**Long-range heavy quadcopter**

**Who needs it**
- Power-grid utilities and public survey services inspect lines with heavy sensors, an hour at a time. They buy by tender, and each figure below is an acceptance test.
- A crew of two works from a van.

**Flight**
- Battery-driven, 44.4 V nominal, to suit the crews' chargers
- 60 minutes with a 5 kg payload; 65 km/h; radio link to 10 km
- 13.5 kg ready to fly, without payload
- Full thrust at least 1.6 times the laden weight

**Payload**
- 2 to 5 kg, hung below, up to 280 mm tall
- M3 screws on 45 x 45 and 60 x 60 mm squares
- 12 V, 10 W
- Less than half of the vibration at rotor speed may reach it

**Size**
- In flight: inside a circle of 2.3 m, 650 mm high
- Stowed: body within 600 x 600 x 650 mm, no other item longer than 900 mm

**Field use**
- Set-up, stowing, battery changes and leg changes by hand, without tools
- No rotor can be fitted where it would turn the wrong way
- Laden landing at 1.5 m/s leaves no lasting bend
- Rain, -10 to 40 °C

**Making**
- 300 aircraft a year
- The maker is a small metal-cutting shop. It has no composite lay-up, and its deburring tumbler can't take parts a third of a metre long.

---

## What an hour with 5 kg asks of the rotors

The mass allowed is 13.5 + 5 = 18.5 kg, or 181 N. Hover power falls as the rotors grow. A 776 mm propeller sweeps 0.473 m², so the air leaves at √(45.4 / (2 × 1.225 × 0.473)) = 6.3 m/s and the ideal power is 1,136 W. If 58 % of the battery's power reaches the air, hover takes 1,950 W. Four packs of 22.2 V and 22 Ah, two in series by two in parallel, hold 44.4 × 44 = 1,954 Wh. Propellers of 610 mm would shorten the arms, but they need 2,480 W and land after 47 minutes.

The rotors stand 870 mm apart, which leaves 94 mm between discs and gives a diagonal of 1,230 mm.

My parts add up to 14.9 kg before leads, so I size for 19.9 kg at take-off: 49 N a rotor in hover and 90 N at peak.

## Direct drive

Each propeller needs 3.5 × 49 / 90 = 1.9 N·m at about 2,400 rpm in laden hover. The motor gives 2.2 N·m continuously and 3.5 N·m at peak, so there is no reducer. At 90 rpm/V, 3.5 N·m draws 3.5 / 0.106 = 33 A, and the controller limits at 34 A. Stator and magnets are bought. The shop turns the base (7075), bell (6061), steel flux ring and 420 shaft.

On a common screw circle, a propeller of the wrong hand would fit. So the propeller's screws stand on a 20 mm circle in anticlockwise bells and on a 22 mm circle in clockwise ones. The clamp disc has both circles, 45° apart, and the shaft's flange has room for the screws' tips on either.

Two 6802 bearings sit 12 mm apart. Fast flight tilts the rotor with an estimated 8.3 N·m, which puts 8.3 / 0.012 = 690 N on each bearing. That short span keeps the motor flat, and bearing life has to be tested. At a rating near 2 kN I get (2,000 / 690)³ = 24 million turns, or 170 hours at 2,400 rpm, so larger bearings or a replacement interval must be settled first.

## Arms that unplug

Fixed arms make the body nearly a metre wide. Arms that fold down fit better, but a one-piece propeller, 776 mm long, then fits neither the 600 mm width nor the 650 mm height, and must come off with tools. So each arm parts 307 mm from the centre and travels with its propeller turned along it.

A plain spigot needs clearance. With 0.05 mm over 33 mm, the rotor 308 mm away would rattle by 0.5 mm. I use a greased 1:5 taper of 30 mm instead, drawn home by an M42 x 1.5 collar in 3.6 turns. A spring-steel pawl stops the collar from turning back until a thumb presses it. A single key, on one side in anticlockwise arms and on the other in clockwise ones, would let an arm turned upside down into a station of the other hand, where it thrusts downward. So each arm has two keys, 60° apart in anticlockwise arms and 120° in clockwise ones, and enters only a station of its own hand, and only upright. That makes two kinds of inner sleeve; the outer sleeve has three holes and serves both hands.

Peak thrust bends the joint with 90 × 0.308 = 27.7 N·m, less about 2 for the arm's own weight. I estimate that a hand-tight collar keeps the taper seated to 23 N·m. Laden hover needs about 13. Above 23, collar and thread carry the load. Peak thrust gets there, with 26, so their strength and wear have to be worked out.

The tubes are bought carbon, 32 x 28 mm. Stress at the root is only 37.8 N·m / 1,331 mm³ = 28 MPa, so stiffness decides. A 25 mm tube with the same wall has 45 % of the stiffness, and the arm's up-and-down frequency would drop from an estimated 55 Hz toward 55 × √0.45 = 37 Hz, which is among the hover speeds.

## A cage between two frequencies

Hover shakes the frame at 35 to 40 Hz and the passing blades at 70 to 81 Hz. The body is one 6061 extrusion, 348 mm long, milled to a lattice. A channel along each lower side takes the arm roots. A post behind each root and a spar under the floor between left and right roots stiffen it. I estimate twist at 44 Hz and racking at 84 Hz. Both margins are thin.

## Batteries in a drawer

Lifting packs out of the top means unscrewing the canopy, and dropping them out below means removing the payload. So the packs lie on a sheet tray that slides out of one end in acetal rails. A 4 mm ring-pull pin drops into a tongue 5 mm thick. At 3 g it carries 7.8 × 29.4 = 230 N, or 18 MPa in shear. The tray has no pull-out stop, so a hand must be under its 7.8 kg. A catch that holds it in the rails until that hand frees it is missing. Where it fits between packs and rails, how it bears a tray that hangs half out, and how the hand reaches it have to be worked out, and the rails be tested under the overhang.

## Legs and payload

Each leg leans out 25° and screws into a socket by a 7075 ferrule. Standing laden puts 7 N·m on the ferrule's weakest section, which yields near 255 mm³ × 500 MPa = 127 N·m.

The payload plate hangs on four rubber mounts of 8 N/mm, which gives √(32,000 / 5) / (2π) = 13 Hz with 5 kg and 20 Hz with 2 kg. Two posts catch the plate if a mount tears.

## Current, leads and rain

Peak current is 4 × 34 = 136 A. Each side's pair of packs has its own 90 A inlet and carries 68 A. Every arm is fed through a 40 A blind-mate connector inside the taper. The arms' power and signal leads run inside the tubes. The controller lies in the pod under the motor and sheds heat through the pod's cover.

O-rings close collars, spigots and covers. The canopy is open below and the pods have drain holes, so the boards need varnish, which isn't in the model yet. The canopy is plastic, and the aerials are stuck inside it where it overhangs cage and packs.

## How 300 a year are made

- Sockets, roots and pods are milled from 6061; sleeves, collars and motor parts are turned. Each keeps its bores and threads true in few holdings.
- Tray, tongue, braces and brackets are laser-cut 5052, bent where needed, so each has the thickness of its sheet; only the tongue is milled thinner, at its foot and its ramp.
- Cage and tray are too long for the tumbler, so their edges are broken 0.3 mm on the mill. The stringers, at 332 mm, need deburring by hand.
- The canopy is vacuum-formed ASA with 3° of draft on its skirt.
- Deck and payload plate are routed phenolic laminate; feet and connector holders are moulded silicone.
- Tubes, propellers, packs, avionics, connectors and bearings are bought; the propellers are drilled to order, each hand on its own circle.

## Assembly and service

Tongue, end braces and side brackets are riveted to the cage first. Spars, leg sockets, rails and posts follow, then the battery inlets and the payload plate. Arm stubs are bonded and wired on the bench, then screwed into the channels. In each outer arm the heavy leads join at bullet connectors in the open, before the tube enters the pod, and slack coiled in the tube lets the pod draw off again. Deck, canopy, propellers and tray come last.

## Check against the brief

- **60 minutes with 5 kg:** missed. At 19.9 kg, hover takes 1,950 × (19.9 / 18.5)^1.5 = 2,175 W, so the packs are flat after 54 minutes at most, with no reserve. Even 18.5 kg gives only the bare hour, so packs with more energy for their weight have to be found, at a higher price, that fit the tray and still give 68 A.
- **13.5 kg:** missed, at 14.9 kg plus leads. Most of the excess is in the cage walls, arm tubes and fittings that hold the frequencies up, and with margins this thin they can't give up 1.4 kg and the leads' weight. The packs must: the same energy in 7.5 - 1.4 = 6.1 kg, less the leads, takes over 1,954 / 6.1 = 320 Wh/kg, against 259 now, and a reserve takes more. Whether such packs can be bought is open, and the frequencies must be worked out anew.
- **Thrust:** 360 / 195 = 1.8 at nominal voltage. To be tested on a nearly empty battery, because 3,300 rpm takes 3,300 / 90 = 37 V before losses. The 1.6 times asked takes 34 V; if the packs can't hold that plus losses, the motors need a faster winding.
- **44.4 V:** met, 2 × 22.2 V at each main plug. The buyer must say whether the chargers fit it.
- **65 km/h and 10 km link:** to be tested.
- **Payload fixing and 12 V, 10 W:** met for payloads up to 70 mm fore and aft; both M3 squares are there, and the outlet gives 12 W. A longer one needs spacers over 7.4 mm long to clear the catch screws; the model lacks them.
- **280 mm payload height:** met, 313 mm under the lowest screw heads.
- **Vibration:** to be tested. Up and down, in hover, I calculate 41 % with 2 kg and 11 % with 5 kg; slower rotors in a descent pass on more. Unbalanced rotors shake mainly sideways, which is still to be calculated and may take softer mounts.
- **Flight size:** met, 2,006 mm across the discs and 545 mm high.
- **Stowed size:** met, body 484 x 500 x 545 mm, arm with propeller 776 mm.
- **Work by hand:** met for arms and legs. Batteries change without tools too, but count as missed until their tray has its catch. The payload's M3 screws need a key, because hand-tight ones could shake loose. It is screwed on before the trip and can stay on when stowed, as its 280 mm fit into the 313 mm below; changing it in the field takes the key.
- **Rotor direction:** met for arms and propellers. Keys 60° apart can't enter keyways 120° apart, however the arm is turned. A propeller of the wrong hand has its holes (22 - 20) / 2 = 1 mm off the bell's threads, and they give only 0.1 mm. At the bench a bell of the wrong hand still fits the shaft, keys fit the other hand's holes, and two crossed phase leads turn a motor backward. An inner sleeve of the wrong hand fits its tube too, and would take an arm of the other hand upside down. So after arm or station is built or repaired, the arm is spun in its station with its propeller on, and must turn that station's way and blow downward.
- **Landing at 1.5 m/s:** to be tested. I estimate 365 MPa in the ferrule, of 500, and 80 N·m / 215 mm³ = 372 MPa in the carbon tube where the ferrule's spigot ends. The tube's order must state a strength above that, and a landing on two feet first be worked out.
- **Rain and temperature:** rain counts as missed, because it blows through the cage's windows and open ends onto packs and plugs, which need a shield or seals. Temperature is to be tested.
- **300 a year:** not shown; the shop's hours per aircraft have to be added up.

A ground vibration test must confirm the frequencies, because a climb passes through 44 to 55 Hz. How hard frame and arms shake there, and what damping they need, must be calculated before release. Each controller cuts off at 50 A, and each pack is fused. Pack fuses that pass 68 A don't save an arm's leads from burning in a short, so each arm has its own fuse under the power board. At 60 A it outlasts the controller's 50 A; a test must show that it still blows before the leads burn.

The model below lacks the packs with more energy for their weight, the tray's catch, the payload's spacers, the boards' varnish and the rain shield or seals, and can't be released without them.

design.py (build123d, millimetres) builds the pieces and their assembly, and ends with product, the parts list, where each made piece names the folder of its shop programs. Its other words: bodies: what moves as one, the first standing still; joins: how the copies of a body hold; joints: a tree, each at 0 in the pose drawn; cables: drawn only; order: each copy with the way it comes from, and how far; show: about six seconds of the product at work; limbs: a latch, tab or flap that bends as part of its piece; carries: the load of its use; yearly: how many are made in a year; spec: the ratings, loads, sizes and flows of such a product; drives: what moves each axis; tools: tool points with their payload; balances: it walks, flies, swims or balances. Part 1 of 4:

FILE: design.py
"""Long-range heavy quadcopter: 1230 wheelbase, 5 kg payload, 12-cell supply."""
import math
from functools import cache

from build123d import *


# Layout
WHEELBASE = 1230
ARM_R = WHEELBASE / 2
ARM_Z = 363
ARM_ANGLES = (225, 135, 45, 315)  # rotors 1 to 4; 1 and 3 turn anticlockwise
GLUE = 0.1  # on the diameter of a bonded tube
LEAD = 0.4  # lead-in chamfers
EDGE_BREAK = 0.3  # milled on the cut edges of cage and tray, which are too long for the tumbler
CLEAR = {2.5: 2.9, 3: 3.4, 4: 4.5}  # clearance holes by screw size
SUNK_HEADS = {3: (6.72, 2), 4: (8.96, 2.5)}  # ISO 10642: across, key
RIVET_D, RIVET_HOLE = 3, 3.1
CLINCH_HOLE = 4.2
SHEET, BEND_R = 1.5, 1.5  # braces and brackets

# Cage: one extrusion, with a channel along each lower side
CAGE_Z = 341.5
CAGE_X, CAGE_Y, CAGE_H, WALL = 90, 174, 93.5, 3
SIDE_WALL = 4.5
LEDGE_X, LEDGE_Y, CHANNEL_H = 102, 154, 37
ROOF_Z, INSIDE_X = CAGE_Z + CAGE_H, CAGE_X - SIDE_WALL
BAR, WINDOW_R = 6, 3.5  # lattice
ROOF_BAR = 14  # the roof's crosses keep the cage from twisting
SIDE_Z0, SIDE_Z1, POST_Y, POST_W = 46, 86, 90, 10
FLOOR_X, END_BAR, CROSS_Y, CROSS_TAP_X = 64, 10, 130, 13.5
MOUNT_X, MOUNT_Y, MOUNT_BAR = 40, 45, 12  # payload mounts
LEDGE_SLOT_X, LEDGE_SLOT_W = 95.5, 8
LEDGE_SLOTS = ((14, 50), (123, 136), (140, 153))
WAY_X, WAY_W, WAYS = 74, 14, ((0, 40), (48, 20), (-48, 20))  # cable ways in roof and deck
LINER = 0.8  # wall of the grommets in the cable ways
WIRE_WINDOW, LIGHT_WINDOW, LIGHT_WINDOW_Y, WINDOW_Z = (32, 20), (26, 18), 132, 24.5
ACCESS_HOLE = 6
BAR_RIVET_Y = CAGE_Y - END_BAR / 2

# A post behind each arm root and a spar from root to root keep the airframe's modes between hover (35 to 40 Hz) and blade pass (70 to 81 Hz), or above both
POST_DEPTH, POST_Z, POST_TAP = 14, (17, 88), 9.5  # heights from the cage's underside
POST_SCREW_ZS = (22, 49, 82)
POST_WAY, POST_WAY_X, POST_WAY_ZS = 7, 5.5, (68, 58)  # plus and minus of a string pass here, clear of the sliding packs
SPAR_T, SPAR_SCREW_X, SPAR_TAP = 8, 69, 9
SPAR_DEPTHS = ((0, 9), (56, 16), (83, 16), (91, 6), (LEDGE_X, 6))  # from the middle outward

# Tray rails: screwed to the floor's milled holes, clear of the walls, so that the extrusion's width doesn't count
RAIL_X, RAIL_W, RAIL_H = 74.5, 10, 13
RAIL_Z, RAIL_GAP, RAIL_DEPTH = 9, 4, 4  # the slot, from the cage's underside
RAIL_RAMP, RAIL_LIP_BACK, RAIL_LIP_RAMP = (14, 4), 20, 8  # flared mouth
RAIL_RELIEF = (10, 2.8)  # over the leg screws' heads
RAIL_SCREW_X, RAIL_SCREW_YS, RAIL_SLOT = 81.5, (-160, -80, 0, 80, 160), 5.6  # fixed in the middle; the others lie in slots, for the plastic's growth

# Tongue and tray
PIN_Y, PIN_D, PIN_HOLE, PIN_LIFT, PIN_OUT = -212, 4, 5, 5, 5
NOSE_X, NOSE_R, NOSE_BAR, PLATE = 42, 7, 6, 2
TRAY_BAR = 10  # the nose bears its half of the laden tray
TONGUE_X, TONGUE_T, TONGUE_RIVETS, RIVET_SINK = 50, 5, (-42, -16, 16, 42), 5.4
TONGUE_FOOT, TONGUE_PLAY = 3, 0.5  # rebated where it lies on the floor
TONGUE_RAMP = (5.2, 4.4)  # lifts the pin as the tray is pushed home
TRAY_X, TRAY_EAR, TRAY_Z = RAIL_X + RAIL_DEPTH - 0.5, 6, CAGE_Z + RAIL_Z
STOP_X, STOP_W, STOP_H, STOP_ROOT, STOP_PLAY = 52, 18, 18, 170, 0.5  # tabs at both ends of the packs
STRINGER, STRINGER_T, STRINGER_Y = 12, 1.5, 166  # an angle along each edge carries the packs when the tray is drawn out
STRINGER_RIVET_X, STRINGER_RIVET_YS = 71, range(-159, 160, 53)
TRAY_WINDOW_X, TRAY_WINDOWS = (12, 62), ((0, 64), (87.5, 59), (-87.5, 59), (153, 20), (-153, 20))
STRAP_YS, STRAP_W, STRAP_T = (-130, -45, 45, 130), 16, 1
PACK, PACK_GAP, PACK_R = (62, 173, 75), 2, 4
PACK_PAD, PACK_SOCKET_Z = (120, 20, 1), 58
PACK_DIVIDER = (116, 66, PACK_GAP)  # foam between the packs, which lets them swell
PACK_Z = TRAY_Z + PLATE + PACK_PAD[2]
PACK_X, PACK_Y = PACK[0] + PACK_GAP / 2, PACK[1] + PACK_GAP / 2
PACK_LEAD_D, PACK_LANES = 4, (64, 68.5)  # the rear packs' leads run along each side, under the straps
PLUNGER_M, PLUNGER_PITCH, PLUNGER_DOWN, PLUNGER_UP, PLUNGER_NUT = 6, 0.75, 2.2, 11, 2
RING_D, RING_WIRE = 16, 1.5

# XT90 plugs: 21 x 10, pins 11 apart
XT_W, XT_T, XT_PITCH, XT_L, MAIN_PLUG_L, XT_MOUTH = 21, 10, 11, 17, 12, 9
ARM_PLUG_Y = 30
MAIN_X, MAIN_Y, MAIN_Z = 74, -168, 377  # an inlet on each side, one for each string of packs
MAIN_FLANGE, MAIN_SCREWS, MAIN_NOSE = (11, 37, 4), 30, 6
PLUG_BRACKET_H, PLUG_BRACKET_LEG, PLUG_BRACKET_X = 37, 24, 70  # a fork, open toward the packs, so that the straps pass no cut edge
PLUG_RIVET_YS = (-158, -149)

# Canopy: the corners of a quarter at the top of the skirt, and how far each bevel leans in
CANOPY_Z, SKIRT_H, CANOPY_H, CANOPY_T, DRAFT = 432, 20, 49, 1.5, 3
CANOPY_PLAN = ((76, 216), (112, 153), (112, 110), (96.5, 99))
CANOPY_LEAN = (22, 22, 22, 15.5, 16)
CANOPY_R = 3.5
CANOPY_SCREW_Z, END_SCREW_X, SIDE_SCREW_Y = 443, 48, 78
CANOPY_WASHER = (6, 3, 0.5)
FLANGE_TOP = 448.5  # braces and brackets
BRACE_X, BRACE_WINDOW = 58, (96, 26)
BRACE_EAR_X, BRACE_RIVETS = 84, (-79, -70, 70, 79)  # the rivets stand beside the packs' way
BRACKET_W, BRACKET_X, BRACKET_RIVET_X, BRACKET_RIVETS = 22, 72, 78, (-6, 6)

# Deck and avionics
STANDOFF_H, STANDOFF_AF, STANDOFF_STUD, STANDOFF_TAP = 6, 5.5, 6, 4.5
DECK_X, DECK_Y, DECK_T = 85, 146, 2
DECK_POSTS = [(sx * 78, y) for sx in (-1, 1) for y in (-129, -29, 29, 129)]
INNER_POSTS = [(sx * 28, y) for sx in (-1, 1) for y in (-129.5, -47, 47, 129.5)]  # round flight controller and mast: the deck rings above 170 Hz, the blades pass at 110 at most
DECK_WINDOWS = [(sx * x, y, w, l) for sx in (-1, 1) for x, y, w, l in ((48, -105, 28, 56), (23, 0, 34, 44))]
DECK_Z = ROOF_Z + STANDOFF_H
DECK_TOP = DECK_Z + DECK_T
PDB, PDB_POSTS, PCB_T = (110, 84), [(x, y) for x in (-50, 50) for y in (-37, 37)], 1.6
PDB_Z = DECK_TOP + STANDOFF_H
PDB_IN_Y, PDB_IN_XS = -35, ((25, 38), (-8, 5))  # plus and minus, of the left and the right string
PDB_OUT_XS, PDB_OUT_Y = (38, 48), 5  # plus and minus of each arm
PDB_IN_HOLE, PDB_OUT_HOLE = 4.2, 2.2  # 10 and 14 AWG
PDB_SENSE, PDB_BACKUP, PDB_AUX = (-35, -36), (8, 36), (35, 36)  # sockets of the two 5 V rails and of the payload's 12 V
FUSE, FUSE_AT = (6, 11, 4), (38, 16)  # one for each arm, soldered under the board
FC, FC_Y, FC_PAD = (44, 84, 16), -98, (36, 60, 3)
RADIO, RADIO_AT = (28, 53, 11), (42, 92)
RECEIVER, RECEIVER_AT = (27, 46, 14), (-42, 92)
RADIO_AERIAL, RECEIVER_AERIAL = (79, 10, 0.8), (30, 8, 0.8)  # stuck inside the canopy where it overhangs cage and packs
COAX_SOCKET, COAX_XS = (4, 3), (-8, 8)
PAYLOAD_PLATE, PAYLOAD_GRIDS, PAYLOAD_WINDOW = (96, 116, 2.5), (45, 60), 40
XT30, OUTLET_AT = (12.4, 10.2, 5.2), (38, 12)  # 12 V outlet on the payload plate
DAMPER_D, DAMPER_H, DAMPER_WAIST, DAMPER_END, DAMPER_TAP = 15, 18, 7, 3, 4  # 8 N/mm each: 13 Hz with 5 kg, 20 Hz with 2 kg, under rotors at 37 Hz and more
CATCH_POST, CATCH_WASHER, CATCH_HOLE = (5, 3.2, 25), (20, 3.2, 1.2), 14  # they catch the payload if a damper tears, and stand free up to 35 degrees of tilt with 5 kg
M3_WASHER = (7, 3.2, 0.5)

# Satellite receiver on its mast
MAST_Y, MAST_D, MAST_HOLE = 131, 4, 6
GPS_D, GPS_H, GPS_Z = 58, 11, 534
GPS_SEAT, MAST_PIN_R, MAST_FLAT = 1, 6.5, (0.6, 11)  # pins in foot and head and flats on the mast fix the compass's heading
MAST_FOOT_D, MAST_FOOT_H, MAST_STEM_D, MAST_SEAT, MAST_FLANGE, MAST_FOOT_TAP, FOOT_SCREW_Z = 18, 24, 10, 12, 2, 8, 19
MAST_HEAD_D, MAST_HEAD_H, MAST_HEAD_SEAT, SET_SCREW_Z = 10, 9, 7, 6  # a set screw frees the head, so that the canopy lifts off
LEAD_PLUG_D, LEAD_PLUG_L, LEAD_PLUG_Z = 7.5, 23, 492
GROMMET_AT, GROMMET_HOLE, LEAD_D = (-27, 165), 8, 3  # the plug passes the hole once the slit grommet is out
TIE = (2.5, 1)

# Arm: places along it, from the aircraft's axis
TUBE_D, SLEEVE_D = 32, 36
TUBE_BORE = 28
ROOT_MOUTH, ROOT_SEAT = 195, 43
ROOT_H, ROOT_Y0, ROOT_Y1 = CHANNEL_H - 0.1, 60, 106
ROOT_SCREW_X, ROOT_SCREW_YS, ROOT_TAP = 96, (74, 104), 8
ROOT_BORE, ROOT_WAY = 14, 8
ROOT_WINDOW, ROOT_WINDOW_R = (14, 8), 131  # in its flank, where the leads turn the corner
JOINT_R = 307  # where the arm parts
INNER_L, INNER_SEAT, OUTER_L, OUTER_SEAT = 64, 27, 56, 40
FLANGE_D, FLANGE_L = 40, 11
SOCKET_D, SOCKET_L, SPIGOT_L, TAPER = 30, 35, 33, 1 / 5  # a greased taper carries the arm's bending without play
SPIGOT_WAIST = (-26, -14.5)  # it bears at its two ends only
PLUG_D, PLUG_L, OUTER_BORE, OUTER_WEB = 18, 12, 26, 3
LUG_D, LUG_L, CONTACT_L = 3, 2, 8  # a lug clocks each half of the arm's connector in its sleeve
DOWEL_D, DOWEL_L, DOWEL_HOLE, DOWEL_NOTCH = 2, 4, 2.03, (2.05, 5)  # pins that clock the bonded tubes by a notch in each end
DOWEL_IN, DOWEL_SUNK = 3, 0.2  # from the seat's floor, and under the sleeve's skin
COLLAR_M, COLLAR_PITCH, THREAD_Z = 42, 1.5, (0.6, 10.5)  # the shoulder stands off the flange, so that all the collar's pull seats the taper
SEAL_Z, SEAL_ROOT, GROOVE_W, CORD = -10, 25.6, 2, 1.5
KEY_R, KEY_D, KEY_HOLE, KEY_L, KEY_OUT = 17.5, 3, 3.03, 16, 10  # they enter 3.2 before the contacts; the first on one side in anticlockwise arms, on the other in clockwise ones
KEY_TURNS, KEY_EASE = (-60, 120), 0.4  # from the first key to the second, anticlockwise and clockwise arms; the second's keyway is wider, so that the first alone sets the angle
KEY_PLAY, KEY_FLARE = 0.06, (2, 2)  # the keyway's mouth: wider by, and deep
COLLAR_D, COLLAR_Z, COLLAR_CONE, COLLAR_BORE = 48, (-19, 11), (41, 6), 36.3
COLLAR_RELIEF = (42.5, -2)
COLLAR_SEAL_Z, COLLAR_SEAL_D = -15, 38.7  # a greased O-ring keeps the rain out, and the open collar in its place
COLLAR_FLUTES, FLUTE_R, FLUTE_DEPTH = 24, 3, 0.7

# A leaf under each outer sleeve clicks into saw teeth in the collar's mouth; the collar turns back only while a thumb presses the leaf
RATCHET_BORE, RATCHET_Z, RATCHET_R = 42.3, 6, 0.75
RATCHET_FLANK, RATCHET_FOOT, RATCHET_RAMP = 1.85, 1.5, 40  # either side of a notch's middle, and the ramp's angle
PAWL_T, PAWL_W, PAWL_TIP, PAWL_NECK, PAWL_R = 0.5, 8, 2.4, (23, 28), 2
PAWL_HEEL, PAWL_L, PAWL_RISE, PAWL_TAIL, PAWL_DROP = 15, 31.6, 8.5, 4.3, 50  # lengths and angles along its middle
PAWL_FREE, PAWL_PRESS = 2.5, 3.7  # degrees: bent further than it sits, and pressed to its stop
PAWL_Z, PAWL_FLAT, PAWL_FLAT_Z = 40, 17.5, 32  # its first bend, and the flat that it is riveted to
PAWL_SLOT, PAWL_SLOT_Z, PAWL_SLOT_FLOOR = 2.6, (4, 12), 16.8  # its tail runs in a slot through the thread, which takes the collar's torque
PAWL_RIVETS, PAWL_RIVET_D, PAWL_RIVET_HOLE = (3, 11), 2.4, 2.5

# Pod: heights from the arm's axis
POD_D, POD_TOP, POD_BOTTOM, POD_BEVEL = 72, 10, -9, 5
POD_MOUTH, POD_SEAT, POD_SEAT_D, POD_WAY = 82, 30, TUBE_D + 0.04, 14  # the tube's end is bedded in sealant
NECK_TOP_R, NECK_BOTTOM_R = 43, 37
POD_ROOM, POD_ROOF, POD_WELL = 64, 6.5, 2.4  # the shaft's end turns in a blind well above the roof, shut off from the leads
EAR_X, EAR_Y, EAR_R, EAR_H, EAR_ROOT, SLIT_W, SLIT_L = 74, 21.7, 3.5, 9, 7.5, 1, 22
POD_SCREW_X, POD_SPOT = 77, (6, 17.7)  # its shank clocks the pod on the tube
COVER_T, COVER_BEVEL, COVER_SCREW_R, COVER_BOSS_R, THIRDS = 2, 0.7, 30.3, 3, (0, 120, 240)
COVER_TAP, COVER_SEAL_R, COVER_GROOVE = 5, 34, 1.15
DRAIN_D, DRAIN_R, DRAIN_ANGLES = 2, 29.5, (60, 180, 300)  # the pod breathes and drains through its cover
PLATFORM_D, PLATFORM_H, ESC_BOSS_H, ESC_SCREW_R, ESC_SCREW_ANGLES = 54, 1.7, 0.8, 22.5, (20, 160, 270)
ESC_D, ESC_NOTCH_R = 61, 4
THERMAL_PAD_D, THERMAL_PAD_T = 52, 1  # the board squeezes it to the bosses' height
CAPACITORS, CAPACITORS_X = (14, 82), 190  # in the outer tube
ESC_Z = POD_BOTTOM + PLATFORM_H + ESC_BOSS_H
ESC_POWER, ESC_SIGNAL = ((-27, 0.8), (-23, -5.5)), (-23.1, -11.9)
PHASE_Y, PHASE_SLOT, PHASE_PITCH, PHASE_D, ESC_PHASES = 25.5, (20, 6), 4.6, 2.8, ((-9.3, 21), (2.5, 21), (14.3, 21))
PHASE_SLANT, SUPPLY_D, SIGNAL_D = (-1, -0.45, -1), 3.2, 1.6  # the motor's leads pass the roof aslant
CLAMP_T, CLAMP_FOOT, CLAMP_ARCH, CLAMP_H = 6, (5.6, 4), 2.1, 7.2  # a bridge on two of the board's screws takes the phase leads' weight off their pads
CLAMP_XS, CLAMP_Z, CLAMP_RIM = (-7, 2.5, 12), 4.6, 3.2
BULLET_D, BULLET_L, BULLET_PIN, BULLET_X = 5, 8, (3.5, 6), -90  # the five heavy leads part at bullet connectors, in a soft holder in the tube's end
HOLDER_L, HOLDER_GRIP, HOLDER_PITCH = 10, 0.2, 6.4
HOLDER_D = TUBE_BORE + HOLDER_GRIP
PHASE_BULLET_Y, SUPPLY_BULLET_Y, RETURN_Y, SIGNAL_Z = 7.5, -1, -10, 11
SLACK_X, SLACK_R, SLACK_TURNS = -113, 11.5, 1.5  # the supply leads are coiled, so that the pod draws off far enough to reach the bullets

# Motor: heights from the pod's top face
BELL_D, BELL_TOP, BELL_RIM, BELL_UNDER, BELL_SKIN = 87, 22, 19, 19.5, 1.3
HUB_D, HUB_TOP, PILOT_D, PROP_PCDS = 30, 26, 10, (20, 22)  # anticlockwise and clockwise, so that no propeller fits a bell of the other hand
RING_BORE, RING_Z, BELL_SPIGOT_Z, BELL_RECESS = 84.6, 3, 17, 82
BELL_RIBS, BELL_RIB, BELL_POCKET_R, VENT_W = 8, 3, (17, 39), 14
STATOR_D, STATOR_BORE, STATOR_H, STATOR_Z, SLOTS = 81, 58, 10, 6.5, 36
YOKE_D, TOOTH_W, TIP, COIL, COIL_END = 64, 2.6, (1.2, 5.6), (6.4, 5), 2.3
POLES, MAGNET_W, MAGNET_H, AIR_GAP = 42, 5.2, 11, 0.3
BASE_D, BASE_PILOT, BASE_PILOT_H, MOTOR_PCD, MOTOR_TAP = 44, 28, 1.5, 36, 9
CARRIER_Z, CARRIER_STOP, SHOULDER_D, BASE_TOWER_D = 5.5, 60, 21.5, 28
BASE_POCKET_R, BASE_SPOKE, BASE_FLOOR = (15, 27), 8, 3
BEARING_BORE, BEARING_D, BEARING_W, BEARING_SPAN = 15, 24, 5, 12  # 6802
BEARING_TOP = BEARING_SPAN + BEARING_W
RACE_D, SHIM_T, END_WASHER_T, END_SPIGOT, END_SEAT = 17.9, 0.2, 1.6, (12.4, 2), (12.5, 2.4)
BEARING_PRESS = 0.02  # N7, tight to 90 C in the aluminium; pressed in wet with retaining compound, which holds beyond that
SHAFT_END = 0.03 - SHIM_T  # the shim is picked to stand 0.03 proud, so that the end washer clamps the inner rings
SHAFT_COLLAR_D, SHAFT_TOP, SHAFT_BORE, SHAFT_TAP, PILOT_PLAY = 17.5, 30, (7, 14), 10.5, 0.02
SHAFT_FLANGE_D, SHAFT_FLANGE_Z = 27, (18, 21)  # four screws clamp the bell to it: the joint stays shut to 30 N m, against 8 in fast flight
BELL_PCD, BELL_SINK, TIP_RELIEF = 21, (6.2, 1.9), (4.4, 1.5)  # their heads lie under the propeller, whose screws' tips stand free in the flange on either circle

# Propeller, 30.5 x 12 inch: radius, leading edge (y, z), trailing edge (y, z), thickness
PROP_HUB, PROP_H = (60, 33), 7
BLADE = (
    (36, 16.4, 3.5, -16.4, 3.5, 6.8), (44, 16.4, 3.5, -16.5, 3.4, 6.8), (52, 16.6, 3.8, -17.2, 2.5, 6.7), (62, 17, 4.5, -20.8, -0.5, 6.6), (76, 18, 5.5, -28.8, -5.4, 6.4),
    (95, 19.5, 6.5, -39.5, -10.2, 6), (120, 20.8, 7, -47.3, -12.6, 5.6), (150, 21.8, 7.3, -50, -12.6, 5.2), (185, 22.3, 7.4, -48.3, -10.4, 4.7), (220, 22, 7.4, -43.3, -7.2, 4.2),
    (260, 21, 7.4, -36.8, -3.8, 3.6), (300, 19, 7.4, -30.2, -0.6, 3), (335, 17, 7.8, -24.3, 2.2, 2.5), (360, 15, 8.8, -19.8, 4.8, 2.1), (374, 13, 10, -17.5, 7, 1.8),
    (382, 8.5, 10.6, -16.2, 8.4, 1.5), (386, 1, 10.6, -15.6, 9.4, 1.2), (388, -8, 10.4, -15.2, 9.9, 0.9),
)
DISC_D, DISC_H, DISC_BORE = 31, 3, 6

# Leg: places along it, from the cage's underside
LEG_X, LEG_Y, LEG_LEAN = 85, 130, 25
LEG_SCREW, LEG_FLANGE_T, LEG_FLANGE_R, LEG_FLANGE_X, LEG_LOBE_R = 12, 6, 15, 3, 5
LEG_BOSS_D, LEG_BOSS_L, LEG_FILLET = 22, 28, 4.5
LEG_M, LEG_PITCH, LEG_STUD, LEG_TAP = 16, 1, 17.5, 20.5
LEG_SEAL_ROOT, LEG_SEAL_D = 14.5, 16.9  # an O-ring in the thread's relief keeps the leg from shaking loose
LEG_LEAD_L, LEG_LEAD_ANGLE, LEG_LEAD_R = 1.5, 20, 0.5  # the ring's lead-in to ISO 3601-2, wider at its mouth than the free ring, with both edges rounded
LEG_SEAL_DEPTH, LEG_LAND_D = LEG_LEAD_L + GROOVE_W, LEG_SEAL_D - 0.2  # a land on the ferrule keeps the ring beyond the lead-in
FERRULE_D, FERRULE_L, FERRULE_SPIGOT, FERRULE_BORE = 27, 20, 28, 9
FERRULE_FLUTES, FERRULE_FLUTE_R = 12, 4
UPPER_LEG, LOWER_LEG = (18, 16), (14, 12)
LEG_SLEEVE_S, LEG_SLEEVE_DS, LEG_SLEEVE_L, LEG_SLEEVE_SEAT = 153, (21, 17), 63, 29
FOOT_D, FOOT_L, FOOT_SOLE, FOOT_R, FOOT_TOP_R, FOOT_GRIP = 20, 24, 5, 5, 2, 0.8
TUBE_PLUG_HEAD, TUBE_PLUG_L = 2, 10  # spreads the tube's edge over the foot's sole


def sin(degrees):
    return math.sin(math.radians(degrees))


def cos(degrees):
    return math.cos(math.radians(degrees))


def tan(degrees):
    return math.tan(math.radians(degrees))


def polar(r, degrees):
    return r * cos(degrees), r * sin(degrees)


def both(points):
    """The points, mirrored into all four quarters."""
    return [(sx * x, sy * y) for x, y in points for sx in (1, -1) for sy in (1, -1)]


def ring_of(pcd):
    return [polar(pcd / 2, 45 + 90 * k) for k in range(4)]


def chamfered(points):
    """A contour of (r, z) or (r, z, chamfer) as plain corners."""
    out = []
    for k, p in enumerate(points):
        if len(p) == 2:
            out.append(p)
            continue
        for q in (points[k - 1], points[(k + 1) % len(points)]):
            way = (Vector(q[:2]) - Vector(p[:2])).normalized() * p[2]
            out.append((p[0] + way.X, p[1] + way.Y))
    return out


def outline(points, radius=0):
    """A polygon with its corners rounded."""
    with BuildSketch() as sketch:
        twice_area = sum(a[0] * b[1] - b[0] * a[1] for a, b in zip(points, [*points[1:], points[0]]))
        Polygon(*(points if twice_area > 0 else points[::-1]), align=None)
        if radius:
            fillet(sketch.vertices(), radius)
    return sketch.sketch


def belt(rounds):
    """Circles (centre, radius) in anticlockwise order, joined by straight edges."""
    with BuildSketch() as sketch:
        corners = []
        for (a, ra), (b, rb) in zip(rounds, rounds[1:] + rounds[:1]):
            out = (b - a).normalized().rotate(Axis.Z, -math.degrees(math.acos((ra - rb) / (b - a).length)))
            corners += [a + out * ra, b + out * rb]
        with BuildLine():
            for k in range(0, len(corners), 2):
                Line(corners[k], corners[k + 1])
                TangentArc(corners[k - 1], corners[k], tangent=corners[k - 1] - corners[k - 2])
        make_face()
    return sketch.sketch


def half_section(points):
    return Plane.XZ * outline(chamfered(points))


def inset(points, by):
    """An anticlockwise polygon with each side moved in; side k ends at corner k."""
    by = by if isinstance(by, (list, tuple)) else [by] * len(points)
    sides = []
    for k, d in enumerate(by):
        a, b = Vector(points[k - 1]), Vector(points[k])
        n = Vector(a.Y - b.Y, b.X - a.X).normalized()
        sides.append((n.X, n.Y, n.dot(a) + d))
    return [((c * e - f * b) / (a * e - b * d), (a * f - d * c) / (a * e - b * d)) for (a, b, c), (d, e, f) in zip(sides, sides[1:] + sides[:1])]


UP, DOWN = (Align.CENTER, Align.CENTER, Align.MIN), (Align.CENTER, Align.CENTER, Align.MAX)


# Cage

def cage_section(stock=0.0, side=0.0):
    """Outline and void of the extrusion; stock is left on the channel's two faces, and side on the walls and the ledges' edges."""
    low, high, top, wall, ledge = WALL + stock, WALL + CHANNEL_H - stock, 2 * WALL + CHANNEL_H, CAGE_X + side, LEDGE_X + side
    outer = [(ledge, 0), (ledge, low), (wall, low), (wall, high), (ledge, high), (ledge, top), (wall, top), (wall, CAGE_H)]
    void = [(INSIDE_X, WALL), (INSIDE_X, CAGE_H - WALL)]
    return [half + [(-x, z) for x, z in half[::-1]] for half in (outer, void)]


@cache
def side_windows():
    """Windows of a side wall, as (y, z)."""
    a, b, c, d, lo, hi, half = POST_W / 2, POST_Y - POST_W / 2, POST_Y + POST_W / 2, CAGE_Y - END_BAR, SIDE_Z0, SIDE_Z1, BAR / 2
    node, foot = ((a + b) / 2, (lo + hi) / 2), ((c + d) / 2, lo)
    panes = [
        inset([(a, lo), (b, hi), (a, hi)], (0, half, 0)), inset([(a, lo), (b, lo), node], (half, 0, half)), inset([(b, lo), (b, hi), node], (half, 0, half)),
        inset([(c, lo), foot, (c, hi)], (0, 0, half)), inset([foot, (d, hi), (c, hi)], (half, half, 0)), inset([foot, (d, lo), (d, hi)], (half, 0, 0)),
    ]
    with BuildSketch() as sketch:
        for pane in panes:
            add(outline(pane, WINDOW_R))
        with Locations((LIGHT_WINDOW_Y, WINDOW_Z)):
            RectangleRounded(*LIGHT_WINDOW, WINDOW_R)
        mirror(about=Plane.YZ)
        with Locations((0, WINDOW_Z)):
            RectangleRounded(*WIRE_WINDOW, WINDOW_R)
    return sketch.sketch


@cache
def floor_windows(diagonal=BAR):
    """Windows of floor and roof: a cross in each bay, and an open bay at each end."""
    half, inner, outer = diagonal / 2, CROSS_Y + BAR / 2, CAGE_Y - END_BAR
    with BuildSketch() as sketch:
        add(outline([(-44, inner), (44, inner), (FLOOR_X + 8, outer), (-FLOOR_X - 8, outer)]))
        with Locations((-CROSS_TAP_X, CROSS_Y), (CROSS_TAP_X, CROSS_Y)):
            Circle(BAR - 1, mode=Mode.SUBTRACT)
        fillet(sketch.vertices(), WINDOW_R)
        for lo, hi in ((MOUNT_Y + MOUNT_BAR / 2, CROSS_Y - BAR / 2 - 1), (MOUNT_BAR / 2 - MOUNT_Y, MOUNT_Y - MOUNT_BAR / 2)):
            corners = [(-FLOOR_X, lo), (FLOOR_X, lo), (FLOOR_X, hi), (-FLOOR_X, hi)]
            for k in range(4):
                add(outline(inset([corners[k - 1], corners[k], (0, (lo + hi) / 2)], (half, 0, half)), WINDOW_R))
        add(mirror(Sketch([f for f in sketch.faces() if f.center().Y > MOUNT_Y]), Plane.XZ, mode=Mode.PRIVATE))
    return sketch.sketch


@cache
def cable_ways():
    with BuildSketch() as sketch:
        for y, length in WAYS:
            with Locations((WAY_X, y), (-WAY_X, y)):
                RectangleRounded(WAY_W, length, WINDOW_R)
    return sketch.sketch


LEG_HOLES = both([(LEG_X - LEG_SCREW, LEG_Y - LEG_SCREW), (LEG_X - LEG_SCREW, LEG_Y + LEG_SCREW)])
LEDGE_HOLES = both([(ROOT_SCREW_X, y) for y in ROOT_SCREW_YS] + [(LEG_X + LEG_SCREW, LEG_Y - LEG_SCREW)])
MOUNT_HOLES, CROSS_HOLES = both([(MOUNT_X, MOUNT_Y)]), both([(CROSS_TAP_X, CROSS_Y)])
CATCH_HOLES = [(0, -MOUNT_Y), (0, MOUNT_Y)]
SPAR_Y = ROOT_SCREW_YS[1]
SPAR_HOLES, POST_HOLES = both([(SPAR_SCREW_X, SPAR_Y)]), [(s * POST_Y, z) for s in (-1, 1) for z in POST_SCREW_ZS]
RAIL_HOLES = [(s * RAIL_SCREW_X, y) for s in (-1, 1) for y in RAIL_SCREW_YS]
RAIL_FIXED, RAIL_SLOTS = [p for p in RAIL_HOLES if not p[1]], [p for p in RAIL_HOLES if p[1]]
TONGUE_HOLES = [(x, -BAR_RIVET_Y) for x in TONGUE_RIVETS]
ROOF_RIVETS = [(x, s * BAR_RIVET_Y) for s in (-1, 1) for x in BRACE_RIVETS] + both([(BRACKET_RIVET_X, SIDE_SCREW_Y + y) for y in BRACKET_RIVETS])


@cache
def ledge_ends():
    """What is cut from the four ends of the ledges."""
    with BuildSketch() as sketch:
        add(outline([(LEDGE_X, LEDGE_Y), (LEDGE_X, CAGE_Y), (CAGE_X, CAGE_Y)]))
        mirror(about=Plane.YZ)
        mirror(about=Plane.XZ)
    return sketch.sketch


def make_cage():
    outer, void = cage_section()
    with BuildPart() as cage:
        extrude(Plane.XZ * outline(outer), CAGE_Y, both=True)
        extrude(Plane.XZ * outline(void), CAGE_Y, both=True, mode=Mode.SUBTRACT)
        extrude(ledge_ends(), 2 * WALL + CHANNEL_H, dir=(0, 0, 1), mode=Mode.SUBTRACT)
        extrude(Plane.YZ * side_windows(), CAGE_X, both=True, mode=Mode.SUBTRACT)
        extrude(floor_windows(), WALL, dir=(0, 0, 1), mode=Mode.SUBTRACT)
        extrude(Plane.XY.offset(CAGE_H) * floor_windows(ROOF_BAR), WALL, dir=(0, 0, -1), mode=Mode.SUBTRACT)
        extrude(Plane.XY.offset(CAGE_H) * cable_ways(), -WALL, mode=Mode.SUBTRACT)
        with BuildSketch():  # slots and screw holes through the ledges
            for y0, y1 in LEDGE_SLOTS:
                with Locations(*both([(LEDGE_SLOT_X, (y0 + y1) / 2)])):
                    SlotOverall(y1 - y0, LEDGE_SLOT_W, rotation=90)
            with Locations(*LEDGE_HOLES):
                Circle(CLEAR[4] / 2)
        extrude(amount=2 * WALL + CHANNEL_H, mode=Mode.SUBTRACT)
        with BuildSketch():  # floor: leg sockets, payload mounts, spars, M3 in the bars, tongue rivets, rails
            with Locations(*RAIL_SLOTS):
                SlotOverall(RAIL_SLOT, CLEAR[3], rotation=90)
            for places, d in ((LEG_HOLES + MOUNT_HOLES + SPAR_HOLES, CLEAR[4]), (CROSS_HOLES + CATCH_HOLES, 3), (TONGUE_HOLES, RIVET_HOLE), (RAIL_FIXED, CLEAR[3])):
                with Locations(*places):
                    Circle(d / 2)
        extrude(amount=WALL, mode=Mode.SUBTRACT)
        with BuildSketch(Plane.XY.offset(CAGE_H)):  # roof: driver access, M3 for the deck, rivets
            for places, d in ((LEG_HOLES + MOUNT_HOLES + SPAR_HOLES, ACCESS_HOLE), (DECK_POSTS + INNER_POSTS, 3), (ROOF_RIVETS, RIVET_HOLE)):
                with Locations(*places):
                    Circle(d / 2)
        extrude(amount=-WALL, mode=Mode.SUBTRACT)
        with BuildSketch(Plane.YZ):
            with Locations(*[(y, MAIN_Z - CAGE_Z) for y in PLUG_RIVET_YS]):
                Circle(RIVET_HOLE / 2)
        extrude(amount=CAGE_X, both=True, mode=Mode.SUBTRACT)
        with Locations(*[Plane((s * CAGE_X, y, z), z_dir=(s, 0, 0)) for s in (-1, 1) for y, z in POST_HOLES]):  # the posts' screws
            CounterSinkHole(CLEAR[3] / 2, SUNK_HEADS[3][0] / 2, SIDE_WALL, 90)
    return cage.part


def make_wall_post():
    """Its back lies at x = 0; heights are the cage's."""
    with BuildPart() as post:
        with Locations((0, 0, POST_Z[0])):
            Box(POST_DEPTH, POST_W, POST_Z[1] - POST_Z[0], align=(Align.MAX, Align.CENTER, Align.MIN))
        with Locations(*[Plane((0, 0, z), z_dir=(1, 0, 0)) for z in POST_SCREW_ZS]):
            Hole(1.5, POST_TAP)
            Hole(1.25)
        with Locations(*[Plane((-POST_WAY_X, 0, z), z_dir=(0, 1, 0)) for z in POST_WAY_ZS]):
            Hole(POST_WAY / 2)
    return post.part


def spar_flat(stock=0.0):
    """Its seat lies along x; stock is left there and under the two end screws."""
    half = [(x, -depth - stock * (depth == SPAR_DEPTHS[-1][1])) for x, depth in SPAR_DEPTHS] + [(LEDGE_X, stock)]
    with BuildSketch() as flat:
        add(outline(half + [(-x, y) for x, y in half[:0:-1]]))
        fillet([v for v in flat.vertices() if v.Y < -SPAR_DEPTHS[-1][1] - 1], 2 * WINDOW_R)
    return flat.sketch


def make_spar():
    with BuildPart() as spar:
        extrude(spar_flat(), SPAR_T, dir=(0, 0, 1))
        for s in (-1, 1):
            with Locations(Plane((s * ROOT_SCREW_X, 0, SPAR_T / 2), z_dir=(0, 1, 0))):
                Hole(CLEAR[4] / 2)
            with Locations(Plane((s * SPAR_SCREW_X, 0, SPAR_T / 2), z_dir=(0, 1, 0))):
                Hole(2, SPAR_TAP)
                Hole(1.65)
    return spar.part


@cache
def rail_way():
    """The rail's slot with its flared mouths, as (y, z) from the cage's floor; it runs out past the ends and the top."""
    low, (ramp, drop) = RAIL_Z - WALL, RAIL_RAMP
    lip, past = CAGE_Y - RAIL_LIP_BACK, 4
    half = [(CAGE_Y - ramp, low), (CAGE_Y + past, low - drop * (1 + past / ramp)), (CAGE_Y + past, RAIL_H + past), (lip, RAIL_H + past), (lip, RAIL_H), (lip - RAIL_LIP_RAMP, low + RAIL_GAP)]
    return half + [(-y, z) for y, z in half[::-1]]


RAIL_RELIEF_YS = sorted({y for _, y in LEG_HOLES})


def make_tray_rail():
    """Its inner face lies at x = 0; alike at both ends, so that it fits either side."""
    with BuildPart() as rail:
        Box(RAIL_W, 2 * CAGE_Y, RAIL_H, align=(Align.MIN, Align.CENTER, Align.MIN))
        extrude(Plane.YZ * outline(rail_way()), RAIL_DEPTH, dir=(1, 0, 0), mode=Mode.SUBTRACT)
        with BuildSketch(Plane.YZ):
            with Locations(*[(y, 0) for y in RAIL_RELIEF_YS]):
                RectangleRounded(RAIL_RELIEF[0], 2 * RAIL_RELIEF[1], 1.5)
        extrude(amount=RAIL_RELIEF[1], mode=Mode.SUBTRACT)
        with Locations(*[(RAIL_SCREW_X - RAIL_X, y, RAIL_H) for y in RAIL_SCREW_YS]):
            Hole(1.5)
    return rail.part


def nose(base_y, bar):
    """The V of tongue and tray, and the window in it."""
    corners = [(-NOSE_X, base_y), (0, PIN_Y - NOSE_R * 1.6), (NOSE_X, base_y)]
    with BuildSketch() as vee:
        add(outline(corners))
        fillet(vee.vertices().sort_by(Axis.Y)[0], NOSE_R - 2)
    with BuildSketch() as window:
        add(outline(inset(corners, (0, bar, bar))))
        with Locations((0, PIN_Y)):
            Circle(NOSE_R, mode=Mode.SUBTRACT)
        fillet(window.vertices(), 1)
    return vee.sketch, window.sketch


@cache
def tongue_flat():
    vee, window = nose(-CAGE_Y, NOSE_BAR)
    with BuildSketch() as flat:
        with Locations((0, -BAR_RIVET_Y)):
            RectangleRounded(2 * TONGUE_X, END_BAR, 2)
        add(vee)
        add(window, mode=Mode.SUBTRACT)
        with Locations((0, PIN_Y)):
            Circle(PIN_HOLE / 2, mode=Mode.SUBTRACT)
    return flat.sketch


def tongue_tip():
    return tongue_flat().bounding_box().min.Y


def make_tongue():
    tip, (ramp, drop) = tongue_tip(), TONGUE_RAMP
    with BuildPart() as tongue:
        extrude(tongue_flat(), TONGUE_T, dir=(0, 0, 1))
        extrude(Plane.YZ * outline([(tip + ramp, TONGUE_T), (tip - ramp, TONGUE_T), (tip - ramp, TONGUE_T - 2 * drop)]), NOSE_X, both=True, mode=Mode.SUBTRACT)
        with Locations((0, -CAGE_Y - TONGUE_PLAY)):
            Box(2 * CAGE_X, 2 * END_BAR, TONGUE_T - TONGUE_FOOT, align=(Align.CENTER, Align.MIN, Align.MIN), mode=Mode.SUBTRACT)
        with Locations(*[(x, y, TONGUE_T) for x, y in TONGUE_HOLES]):  # flush rivets, which the straps pass over
            CounterSinkHole(RIVET_HOLE / 2, RIVET_SINK / 2, counter_sink_angle=90)
    return tongue.part


STOP_CORNER = PACK_Y + STOP_PLAY + PLATE
STRINGER_X, STRINGER_HOLES = TRAY_X - STRINGER, [(s * STRINGER_RIVET_X, y) for s in (-1, 1) for y in STRINGER_RIVET_YS]


@cache
def tray_flat():
    """The tray without its four stops, notched where they stand."""
    ear, front = -CAGE_Y, -CAGE_Y - TRAY_EAR
    half = [(CAGE_X, front), (CAGE_X, ear), (TRAY_X, ear), (TRAY_X, CAGE_Y - 8), (TRAY_X - 3, CAGE_Y)]
    vee, window = nose(-CAGE_Y, TRAY_BAR)
    with BuildSketch() as flat:
        add(outline(half + [(-x, y) for x, y in half[::-1]]))
        fillet([v for v in flat.vertices() if abs(v.Y - ear) > 1], 2)
        add(vee)
        add(nose_window(window, front), mode=Mode.SUBTRACT)
        x0, x1 = TRAY_WINDOW_X
        for y, length in TRAY_WINDOWS:
            with Locations(((x0 + x1) / 2, y), (-(x0 + x1) / 2, y)):
                RectangleRounded(x1 - x0, length, 5, mode=Mode.SUBTRACT)
        with Locations(*[(s * (PACK_X + 1.2), y) for s in (-1, 1) for y in STRAP_YS]):
            RectangleRounded(3, STRAP_W + 2, 0.8, mode=Mode.SUBTRACT)
        with Locations(*both([(STOP_X, STOP_ROOT + STOP_H / 2)])):
            RectangleRounded(STOP_W + 2 * PLATE, STOP_H, 1, mode=Mode.SUBTRACT)
        with Locations(*STRINGER_HOLES):
            Circle(RIVET_HOLE / 2, mode=Mode.SUBTRACT)
    return flat.sketch


def nose_window(window, front):
    with BuildSketch() as sketch:
        add(window)
        split(bisect_by=Plane.XZ.offset(-front), keep=Keep.TOP)
        fillet(sketch.vertices().group_by(Axis.Y)[-1], 1)
    return sketch.sketch


def make_tray():
    with BuildPart() as tray:
        extrude(tray_flat(), PLATE, dir=(0, 0, 1))
        for turn in (90, -90):
            for s in (1, -1):
                extrude(Pos(s * STOP_X, 0) * Rot(0, 0, turn) * bent_section(STOP_ROOT, STOP_CORNER, STOP_H, 90, PLATE, PLATE), STOP_W / 2, both=True)
        with Locations((0, PIN_Y, PLATE)):
            Hole(PLUNGER_M / 2)
    return tray.part


def make_stringer():
    """Its heel lies on the y axis; its foot runs in the rail's slot with the tray."""
    with BuildPart() as stringer:
        with BuildSketch(Plane.XZ):
            Rectangle(STRINGER, STRINGER_T, align=Align.MIN)
            Rectangle(STRINGER_T, STRINGER, align=Align.MIN)
        extrude(amount=STRINGER_Y, both=True)
        with Locations(*[(STRINGER_RIVET_X - STRINGER_X, y) for y in STRINGER_RIVET_YS]):
            Hole(RIVET_HOLE / 2)
    return stringer.part


def make_pack_pad():
    with BuildPart() as pad:
        with BuildSketch():
            RectangleRounded(*PACK_PAD[:2], 3)
        extrude(amount=PACK_PAD[2])
    return pad.part


def make_pack_divider():
    with BuildPart() as divider:
        with BuildSketch():
            RectangleRounded(*PACK_DIVIDER[:2], 3)
        extrude(amount=PACK_DIVIDER[2])
    return divider.part


# Canopy and what carries it

def canopy_rings(wall=0.0):
    """Corners of the rim, of the skirt's top and of the crown; with wall, those of the inside."""
    quarter = list(CANOPY_PLAN)
    right = [(x, -y) for x, y in quarter] + quarter[::-1]
    plan = right + [(-x, -y) for x, y in right]
    lean = (list(CANOPY_LEAN) + list(CANOPY_LEAN[3:0:-1])) * 2
    rise = CANOPY_H - SKIRT_H
    knee = SKIRT_H - wall * tan(20)
    crown = [(rise - wall) * d / rise + wall * math.hypot(1, d / rise) for d in lean]
    return [(inset(plan, wall - SKIRT_H * tan(DRAFT)), 0), (inset(plan, wall - (SKIRT_H - knee) * tan(DRAFT)), knee), (inset(plan, crown), CANOPY_H - wall)]


def facets(rings):
    return [Plane.XY.offset(z) * outline(points) for points, z in rings]


@cache
def canopy_room():
    """The inside of the canopy, which is the shape of its tool."""
    with BuildPart() as room:
        loft(facets(canopy_rings(CANOPY_T)), ruled=True)
        fillet([e for e in room.edges() if e.center().Z > 1], CANOPY_R - CANOPY_T)
    return room.part


SKIRT_OUT = (CANOPY_Z + SKIRT_H - CANOPY_SCREW_Z) * tan(DRAFT)
END_SKIN, SIDE_SKIN = CANOPY_PLAN[0][1] + SKIRT_OUT, CANOPY_PLAN[3][0] + SKIRT_OUT


def on_skirt(reach, along, turn, z=CANOPY_SCREW_Z):
    """A place on the skirt's outer face, its z pointing out."""
    return Rot(0, 0, turn) * Pos(reach, along, z) * Rot(0, 90 - DRAFT, 0)


SKIRT_HOLES = [(END_SKIN, s * END_SCREW_X, t) for t in (-90, 90) for s in (-1, 1)] + [(SIDE_SKIN, s * SIDE_SCREW_Y, t) for t in (0, 180) for s in (-1, 1)]

def make_canopy():
    with BuildPart() as canopy:
        loft(facets(canopy_rings()), ruled=True)
        fillet([e for e in canopy.edges() if e.center().Z > 1], CANOPY_R)
        add(canopy_room(), mode=Mode.SUBTRACT)
        with Locations(*[on_skirt(*hole, z=CANOPY_SCREW_Z - CANOPY_Z) for hole in SKIRT_HOLES]):
            Cylinder(CLEAR[4] / 2, 6, mode=Mode.SUBTRACT)  # wide, for the plastic's growth
        for at, d in (((0, MAST_Y), MAST_HOLE), (GROMMET_AT, GROMMET_HOLE)):
            with Locations((*at, CANOPY_H)):
                Hole(d / 2, 2 * CANOPY_T)
    return canopy.part


def bent_section(start, corner, height, angle, sheet=SHEET, radius=BEND_R):
    """A strip that lies along x from start, and turns up by angle at the outer corner."""
    lean = tan(angle - 90)
    inner = corner - sheet * tan(angle / 2)
    tip = Vector(corner - height * lean, height)
    across = Vector(-sin(angle), cos(angle)) * sheet
    with BuildSketch() as section:
        Polygon((start, 0), (corner, 0), (tip.X, tip.Y), (tip.X + across.X, tip.Y + across.Y), (inner, sheet), (start, sheet), align=None)
        fillet(section.vertices().sort_by_distance((inner, sheet, 0))[0], radius)
        fillet(section.vertices().sort_by_distance((corner, 0, 0))[0], radius + sheet)
    return Plane.XZ * section.sketch


def flange_corner(skin):
    """Where a flange that lies on the inside of the skirt meets the roof's plane."""
    return skin - CANOPY_T / cos(DRAFT) + (CANOPY_SCREW_Z - ROOF_Z) * tan(DRAFT)


FLANGE_H = FLANGE_TOP - ROOF_Z
BRACE_WINDOW_X = CAGE_Y + 3 + BRACE_WINDOW[1] / 2


def make_end_brace():
    with BuildPart() as brace:
        extrude(bent_section(CAGE_Y - END_BAR, flange_corner(END_SKIN), FLANGE_H, 90 + DRAFT), BRACE_X, both=True)
        with BuildSketch():
            with Locations((BAR_RIVET_Y, 0)):
                RectangleRounded(END_BAR, 2 * BRACE_EAR_X, 2)
        extrude(amount=SHEET)
        with BuildSketch():
            with Locations((BRACE_WINDOW_X, 0)):
                RectangleRounded(*BRACE_WINDOW[::-1], 5)
            with Locations(*[(BAR_RIVET_Y, y) for y in BRACE_RIVETS]):
                Circle(RIVET_HOLE / 2)
        extrude(amount=SHEET, mode=Mode.SUBTRACT)
        with Locations(*[on_skirt(END_SKIN, s * END_SCREW_X, 0, CANOPY_SCREW_Z - ROOF_Z) for s in (-1, 1)]):
            Cylinder(CLINCH_HOLE / 2, 8, mode=Mode.SUBTRACT)
    return brace.part


def make_side_bracket():
    with BuildPart() as bracket:
        extrude(bent_section(BRACKET_X, flange_corner(SIDE_SKIN), FLANGE_H, 90 + DRAFT), BRACKET_W / 2, both=True)
        with Locations(*[(BRACKET_RIVET_X, y, SHEET) for y in BRACKET_RIVETS]):
            Hole(RIVET_HOLE / 2, SHEET)
        with Locations(on_skirt(SIDE_SKIN, 0, 0, CANOPY_SCREW_Z - ROOF_Z)):
            Cylinder(CLINCH_HOLE / 2, 8, mode=Mode.SUBTRACT)
    return bracket.part


PLUG_WINDOW = (XT_T + 0.6, XT_W + 0.6)


def make_plug_bracket():
    """Lies on its plug face; its leg stands up along the cage's wall."""
    with BuildPart() as bracket:
        extrude(bent_section(PLUG_BRACKET_X, INSIDE_X, PLUG_BRACKET_LEG, 90), PLUG_BRACKET_H / 2, both=True)
        with BuildSketch():
            with Locations((MAIN_X, 0)):
                RectangleRounded(*PLUG_WINDOW, 1)
                with GridLocations(0, MAIN_SCREWS, 1, 2):
                    Circle(CLEAR[2.5] / 2)
        extrude(amount=SHEET, mode=Mode.SUBTRACT)
        with BuildSketch(Plane.YZ.offset(INSIDE_X)):
            with Locations(*[(0, y - MAIN_Y) for y in PLUG_RIVET_YS]):
                Circle(RIVET_HOLE / 2)
        extrude(amount=-SHEET, mode=Mode.SUBTRACT)
    return bracket.part


@cache
def deck_windows():
    with BuildSketch() as sketch:
        add(cable_ways())
        for x, y, w, length in DECK_WINDOWS:
            with Locations((x, y)):
                RectangleRounded(w, length, 5)
    return sketch.sketch


DECK_HOLES = DECK_POSTS + INNER_POSTS + PDB_POSTS + [(0, MAST_Y)]
PAYLOAD_HOLES = [p for grid in PAYLOAD_GRIDS for p in both([(grid / 2, grid / 2)])]


def make_deck():
    with BuildPart() as deck:
        with BuildSketch():
            RectangleRounded(2 * DECK_X, 2 * DECK_Y, 10)
            add(deck_windows(), mode=Mode.SUBTRACT)
            with Locations(*DECK_HOLES):
                Circle(CLEAR[3] / 2, mode=Mode.SUBTRACT)
            with Locations((0, MAST_Y + MAST_PIN_R)):
                Circle((DOWEL_D + GLUE) / 2, mode=Mode.SUBTRACT)
        extrude(amount=DECK_T)
    return deck.part


def make_payload_plate():
    with BuildPart() as plate:
        with BuildSketch():
            RectangleRounded(*PAYLOAD_PLATE[:2], 8)
            Circle(PAYLOAD_WINDOW / 2, mode=Mode.SUBTRACT)
            for places, d in ((MOUNT_HOLES, CLEAR[4]), (PAYLOAD_HOLES, CLEAR[3]), (CATCH_HOLES, CATCH_HOLE)):
                with Locations(*places):
                    Circle(d / 2, mode=Mode.SUBTRACT)
        extrude(amount=PAYLOAD_PLATE[2])
    return plate.part


def make_power_board():
    with BuildPart() as board:
        with BuildSketch():
            RectangleRounded(*PDB, 4)
            for places, d in ((PDB_POSTS, 3.2), ([(x, PDB_IN_Y) for xs in PDB_IN_XS for x in xs], PDB_IN_HOLE), (both([(x, PDB_OUT_Y) for x in PDB_OUT_XS]), PDB_OUT_HOLE)):
                with Locations(*places):
                    Circle(d / 2, mode=Mode.SUBTRACT)
        extrude(amount=PCB_T)
    return board.part


def make_damping_pad():
    with BuildPart() as pad:
        with BuildSketch():
            RectangleRounded(*FC_PAD[:2], 3)
        extrude(amount=FC_PAD[2])
    return pad.part


MAST_BORE = MAST_D + GLUE
MAST_FOOT_OUT = [(MAST_FOOT_D / 2, 0, LEAD), (MAST_FOOT_D / 2, MAST_FLANGE), (MAST_STEM_D / 2, MAST_FLANGE + 3), (MAST_STEM_D / 2, MAST_FOOT_H, LEAD)]
MAST_FOOT = MAST_FOOT_OUT + [(MAST_BORE / 2, MAST_FOOT_H), (MAST_BORE / 2, MAST_FOOT_H - MAST_SEAT), (1.25, MAST_FOOT_H - MAST_SEAT), (1.25, MAST_FOOT_TAP), (1.5, MAST_FOOT_TAP), (1.5, 0)]
MAST_HEAD = [(MAST_FOOT_D / 2, 0), (MAST_FOOT_D / 2, MAST_FLANGE), (MAST_HEAD_D / 2, MAST_FLANGE + 1), (MAST_HEAD_D / 2, MAST_HEAD_H, LEAD),
             (MAST_BORE / 2, MAST_HEAD_H), (MAST_BORE / 2, MAST_HEAD_H - MAST_HEAD_SEAT), (1.25, MAST_HEAD_H - MAST_HEAD_SEAT), (1.25, 0)]
SET_SCREW_L = 4
HEAD_SCREW, FOOT_SCREW = [Plane((MAST_D / 2 - MAST_FLAT[0] + SET_SCREW_L, 0, z), z_dir=(1, 0, 0)) for z in (SET_SCREW_Z, FOOT_SCREW_Z)]
MAST_Z = DECK_TOP + MAST_FOOT_H - MAST_SEAT
MAST_L = GPS_Z + GPS_SEAT - MAST_HEAD_H + MAST_HEAD_SEAT - MAST_Z


def make_mast_foot():
    with BuildPart() as foot:
        revolve(half_section(MAST_FOOT), Axis.Z)
        with Locations(FOOT_SCREW):
            Hole(1.5, MAST_STEM_D / 2)
        with Locations((0, MAST_PIN_R)):
            Hole(DOWEL_HOLE / 2)
    return foot.part


def make_mast_head():
    with BuildPart() as head:
        revolve(half_section(MAST_HEAD), Axis.Z)
        with Locations(HEAD_SCREW):
            Hole(1.5, MAST_HEAD_D / 2)
        with Locations((0, MAST_PIN_R)):
            Hole(DOWEL_HOLE / 2)
    return head.part


def make_mast():
    """Non-magnetic rod; alike at both ends."""
    with BuildPart() as mast:
        Cylinder(MAST_D / 2, MAST_L, align=UP)
        with Locations((MAST_D / 2, 0, 0), (MAST_D / 2, 0, MAST_L)):
            Box(2 * MAST_FLAT[0], MAST_D, 2 * MAST_FLAT[1], mode=Mode.SUBTRACT)
    return mast.part


# Arm

SEAT_D = TUBE_D + GLUE
ROOT_DOWEL, INNER_DOWEL, OUTER_DOWEL = DOWEL_IN - ROOT_SEAT, INNER_SEAT - INNER_L - DOWEL_IN, OUTER_L - OUTER_SEAT + DOWEL_IN


def root_point(x, y):
    """A point of the cage's plan, as the root sees it: x along the arm from its mouth."""
    return (x + y) * cos(45) - ROOT_MOUTH, (y - x) * cos(45)


def root_plan():
    shoulder = root_point(LEDGE_X, ROOT_Y1)
    wall = root_point(CAGE_X, CAGE_X)[0]
    return [root_point(CAGE_X, ROOT_Y0), root_point(LEDGE_X, ROOT_Y0), shoulder, (shoulder[0], ROOT_H / 2), (wall + ROOT_H / 2, ROOT_H / 2)]


def make_arm_root():
    wall = Plane(root_point(CAGE_X, CAGE_X), z_dir=(1, -1, 0))
    with BuildPart() as root:
        with BuildSketch(Plane.YZ):
            Circle(SLEEVE_D / 2)
        extrude(amount=-ROOT_MOUTH / 2)
        split(bisect_by=wall, keep=Keep.TOP)
        extrude(outline(root_plan()), ROOT_H / 2, both=True)
        with Locations(Plane.YZ):
            CounterSinkHole(SEAT_D / 2, SEAT_D / 2 + LEAD, ROOT_SEAT, 90)
            Hole(ROOT_BORE / 2, ROOT_MOUTH / 2)
        with Locations(Plane(root_point(ROOT_SCREW_X, ROOT_Y0), z_dir=(-1, -1, 0))):
            Hole(ROOT_WAY / 2, ROOT_SCREW_X - ROOT_Y0)
        with BuildSketch(Plane.XZ):
            with Locations((ROOT_WINDOW_R - ROOT_MOUTH, 0)):
                SlotOverall(*ROOT_WINDOW)
        extrude(amount=SLEEVE_D, mode=Mode.SUBTRACT)
        for s in (1, -1):
            with Locations(*[Plane((*root_point(ROOT_SCREW_X, y), s * ROOT_H / 2), z_dir=(0, 0, s)) for y in ROOT_SCREW_YS]):
                Hole(2, ROOT_TAP)
                Hole(1.65, ROOT_TAP + 2)
        with Locations((ROOT_DOWEL, 0)):
            Cylinder(DOWEL_HOLE / 2, SLEEVE_D, align=UP, mode=Mode.SUBTRACT)
    return root.part


def taper(z):
    """A point of the cone that spigot and socket share."""
    return (SOCKET_D + TAPER * z) / 2, z


INNER_SLEEVE = [
    (SEAT_D / 2, -INNER_L, LEAD), (SLEEVE_D / 2, -INNER_L, LEAD), (SLEEVE_D / 2, -FLANGE_L), (FLANGE_D / 2, -FLANGE_L), (FLANGE_D / 2, 0, LEAD),
    (*taper(0), LEAD), taper(-SOCKET_L), (PLUG_D / 2, -SOCKET_L), (PLUG_D / 2, INNER_SEAT - INNER_L), (SEAT_D / 2, INNER_SEAT - INNER_L),
]
OUTER_SLEEVE = [
    (PLUG_D / 2, -SPIGOT_L, LEAD), (*taper(-SPIGOT_L), LEAD), taper(SPIGOT_WAIST[0]), (taper(SPIGOT_WAIST[0])[0], SPIGOT_WAIST[1] - 2), taper(SPIGOT_WAIST[1]), taper(THREAD_Z[0]),
    (COLLAR_M / 2, THREAD_Z[0], 1), (COLLAR_M / 2, THREAD_Z[1], 1), (SLEEVE_D / 2, THREAD_Z[1]), (SLEEVE_D / 2, OUTER_L, LEAD), (SEAT_D / 2, OUTER_L, LEAD), (SEAT_D / 2, OUTER_L - OUTER_SEAT),
    (OUTER_BORE / 2, OUTER_L - OUTER_SEAT), (OUTER_BORE / 2, OUTER_WEB), (PLUG_D / 2, OUTER_WEB),
]
COLLAR = [
    (COLLAR_BORE / 2, COLLAR_Z[0], LEAD), (COLLAR_CONE[0] / 2, COLLAR_Z[0]), (COLLAR_D / 2, COLLAR_Z[0] + COLLAR_CONE[1]), (COLLAR_D / 2, COLLAR_Z[1], 0.6),
    (RATCHET_BORE / 2, COLLAR_Z[1], LEAD), (RATCHET_BORE / 2, RATCHET_Z), (COLLAR_M / 2, RATCHET_Z), (COLLAR_M / 2, COLLAR_RELIEF[1]),
    (COLLAR_RELIEF[0] / 2, COLLAR_RELIEF[1]), (COLLAR_RELIEF[0] / 2, -FLANGE_L), (COLLAR_BORE / 2, -FLANGE_L),
]
KEYWAY_FLOOR, KEYWAY_W, KEYWAY_L = KEY_R - KEY_D / 2 - 0.15, KEY_D + KEY_PLAY, KEY_OUT + 0.2


def keyway(past=0.0, ease=0.0):
    """As (x, z), seen from outside; its floor stays clear of the socket's mouth, which the O-ring passes."""
    half, (wider, deep) = (KEYWAY_W + ease) / 2, KEY_FLARE
    side = [(half, -KEYWAY_L), (half, -deep), (half + wider, 0), (half + wider, past + 1)]
    with BuildSketch() as sketch:
        add(outline(side + [(-y, z) for y, z in side[::-1]]))
        with Locations((0, -KEYWAY_L)):
            Circle(half)
    return sketch.sketch


def on_top(z):
    """A place on a sleeve's axis, its z pointing out at the sleeve's top."""
    return Plane((0, 0, z), x_dir=(0, 1, 0), z_dir=(1, 0, 0))


def make_inner_sleeve(turn):
    """The angle from its first keyway to its second is that of its hand."""
    with BuildPart() as sleeve:
        revolve(half_section(INNER_SLEEVE), Axis.Z)
        for a, ease in ((0, 0), (turn, KEY_EASE)):
            extrude(Rot(0, 0, a) * (Plane.XZ.offset(-KEYWAY_FLOOR) * keyway(ease=ease)), FLANGE_D / 2, dir=(*polar(1, 90 + a), 0), mode=Mode.SUBTRACT)
        with Locations(on_top(INNER_DOWEL)):
            Cylinder(DOWEL_HOLE / 2, SLEEVE_D, align=UP, mode=Mode.SUBTRACT)
        with Locations((PLUG_D / 2, 0, -SOCKET_L)):
            Cylinder(LUG_D / 2, LUG_L, align=DOWN, mode=Mode.SUBTRACT)
    return sleeve.part


PAWL_PLACE = Plane((-PAWL_FLAT, 0, PAWL_Z), x_dir=(0, 0, -1), z_dir=(-1, 0, 0))  # on the outer sleeve; x runs toward the collar
PAWL_HOLES = [(-x, 0) for x in PAWL_RIVETS]
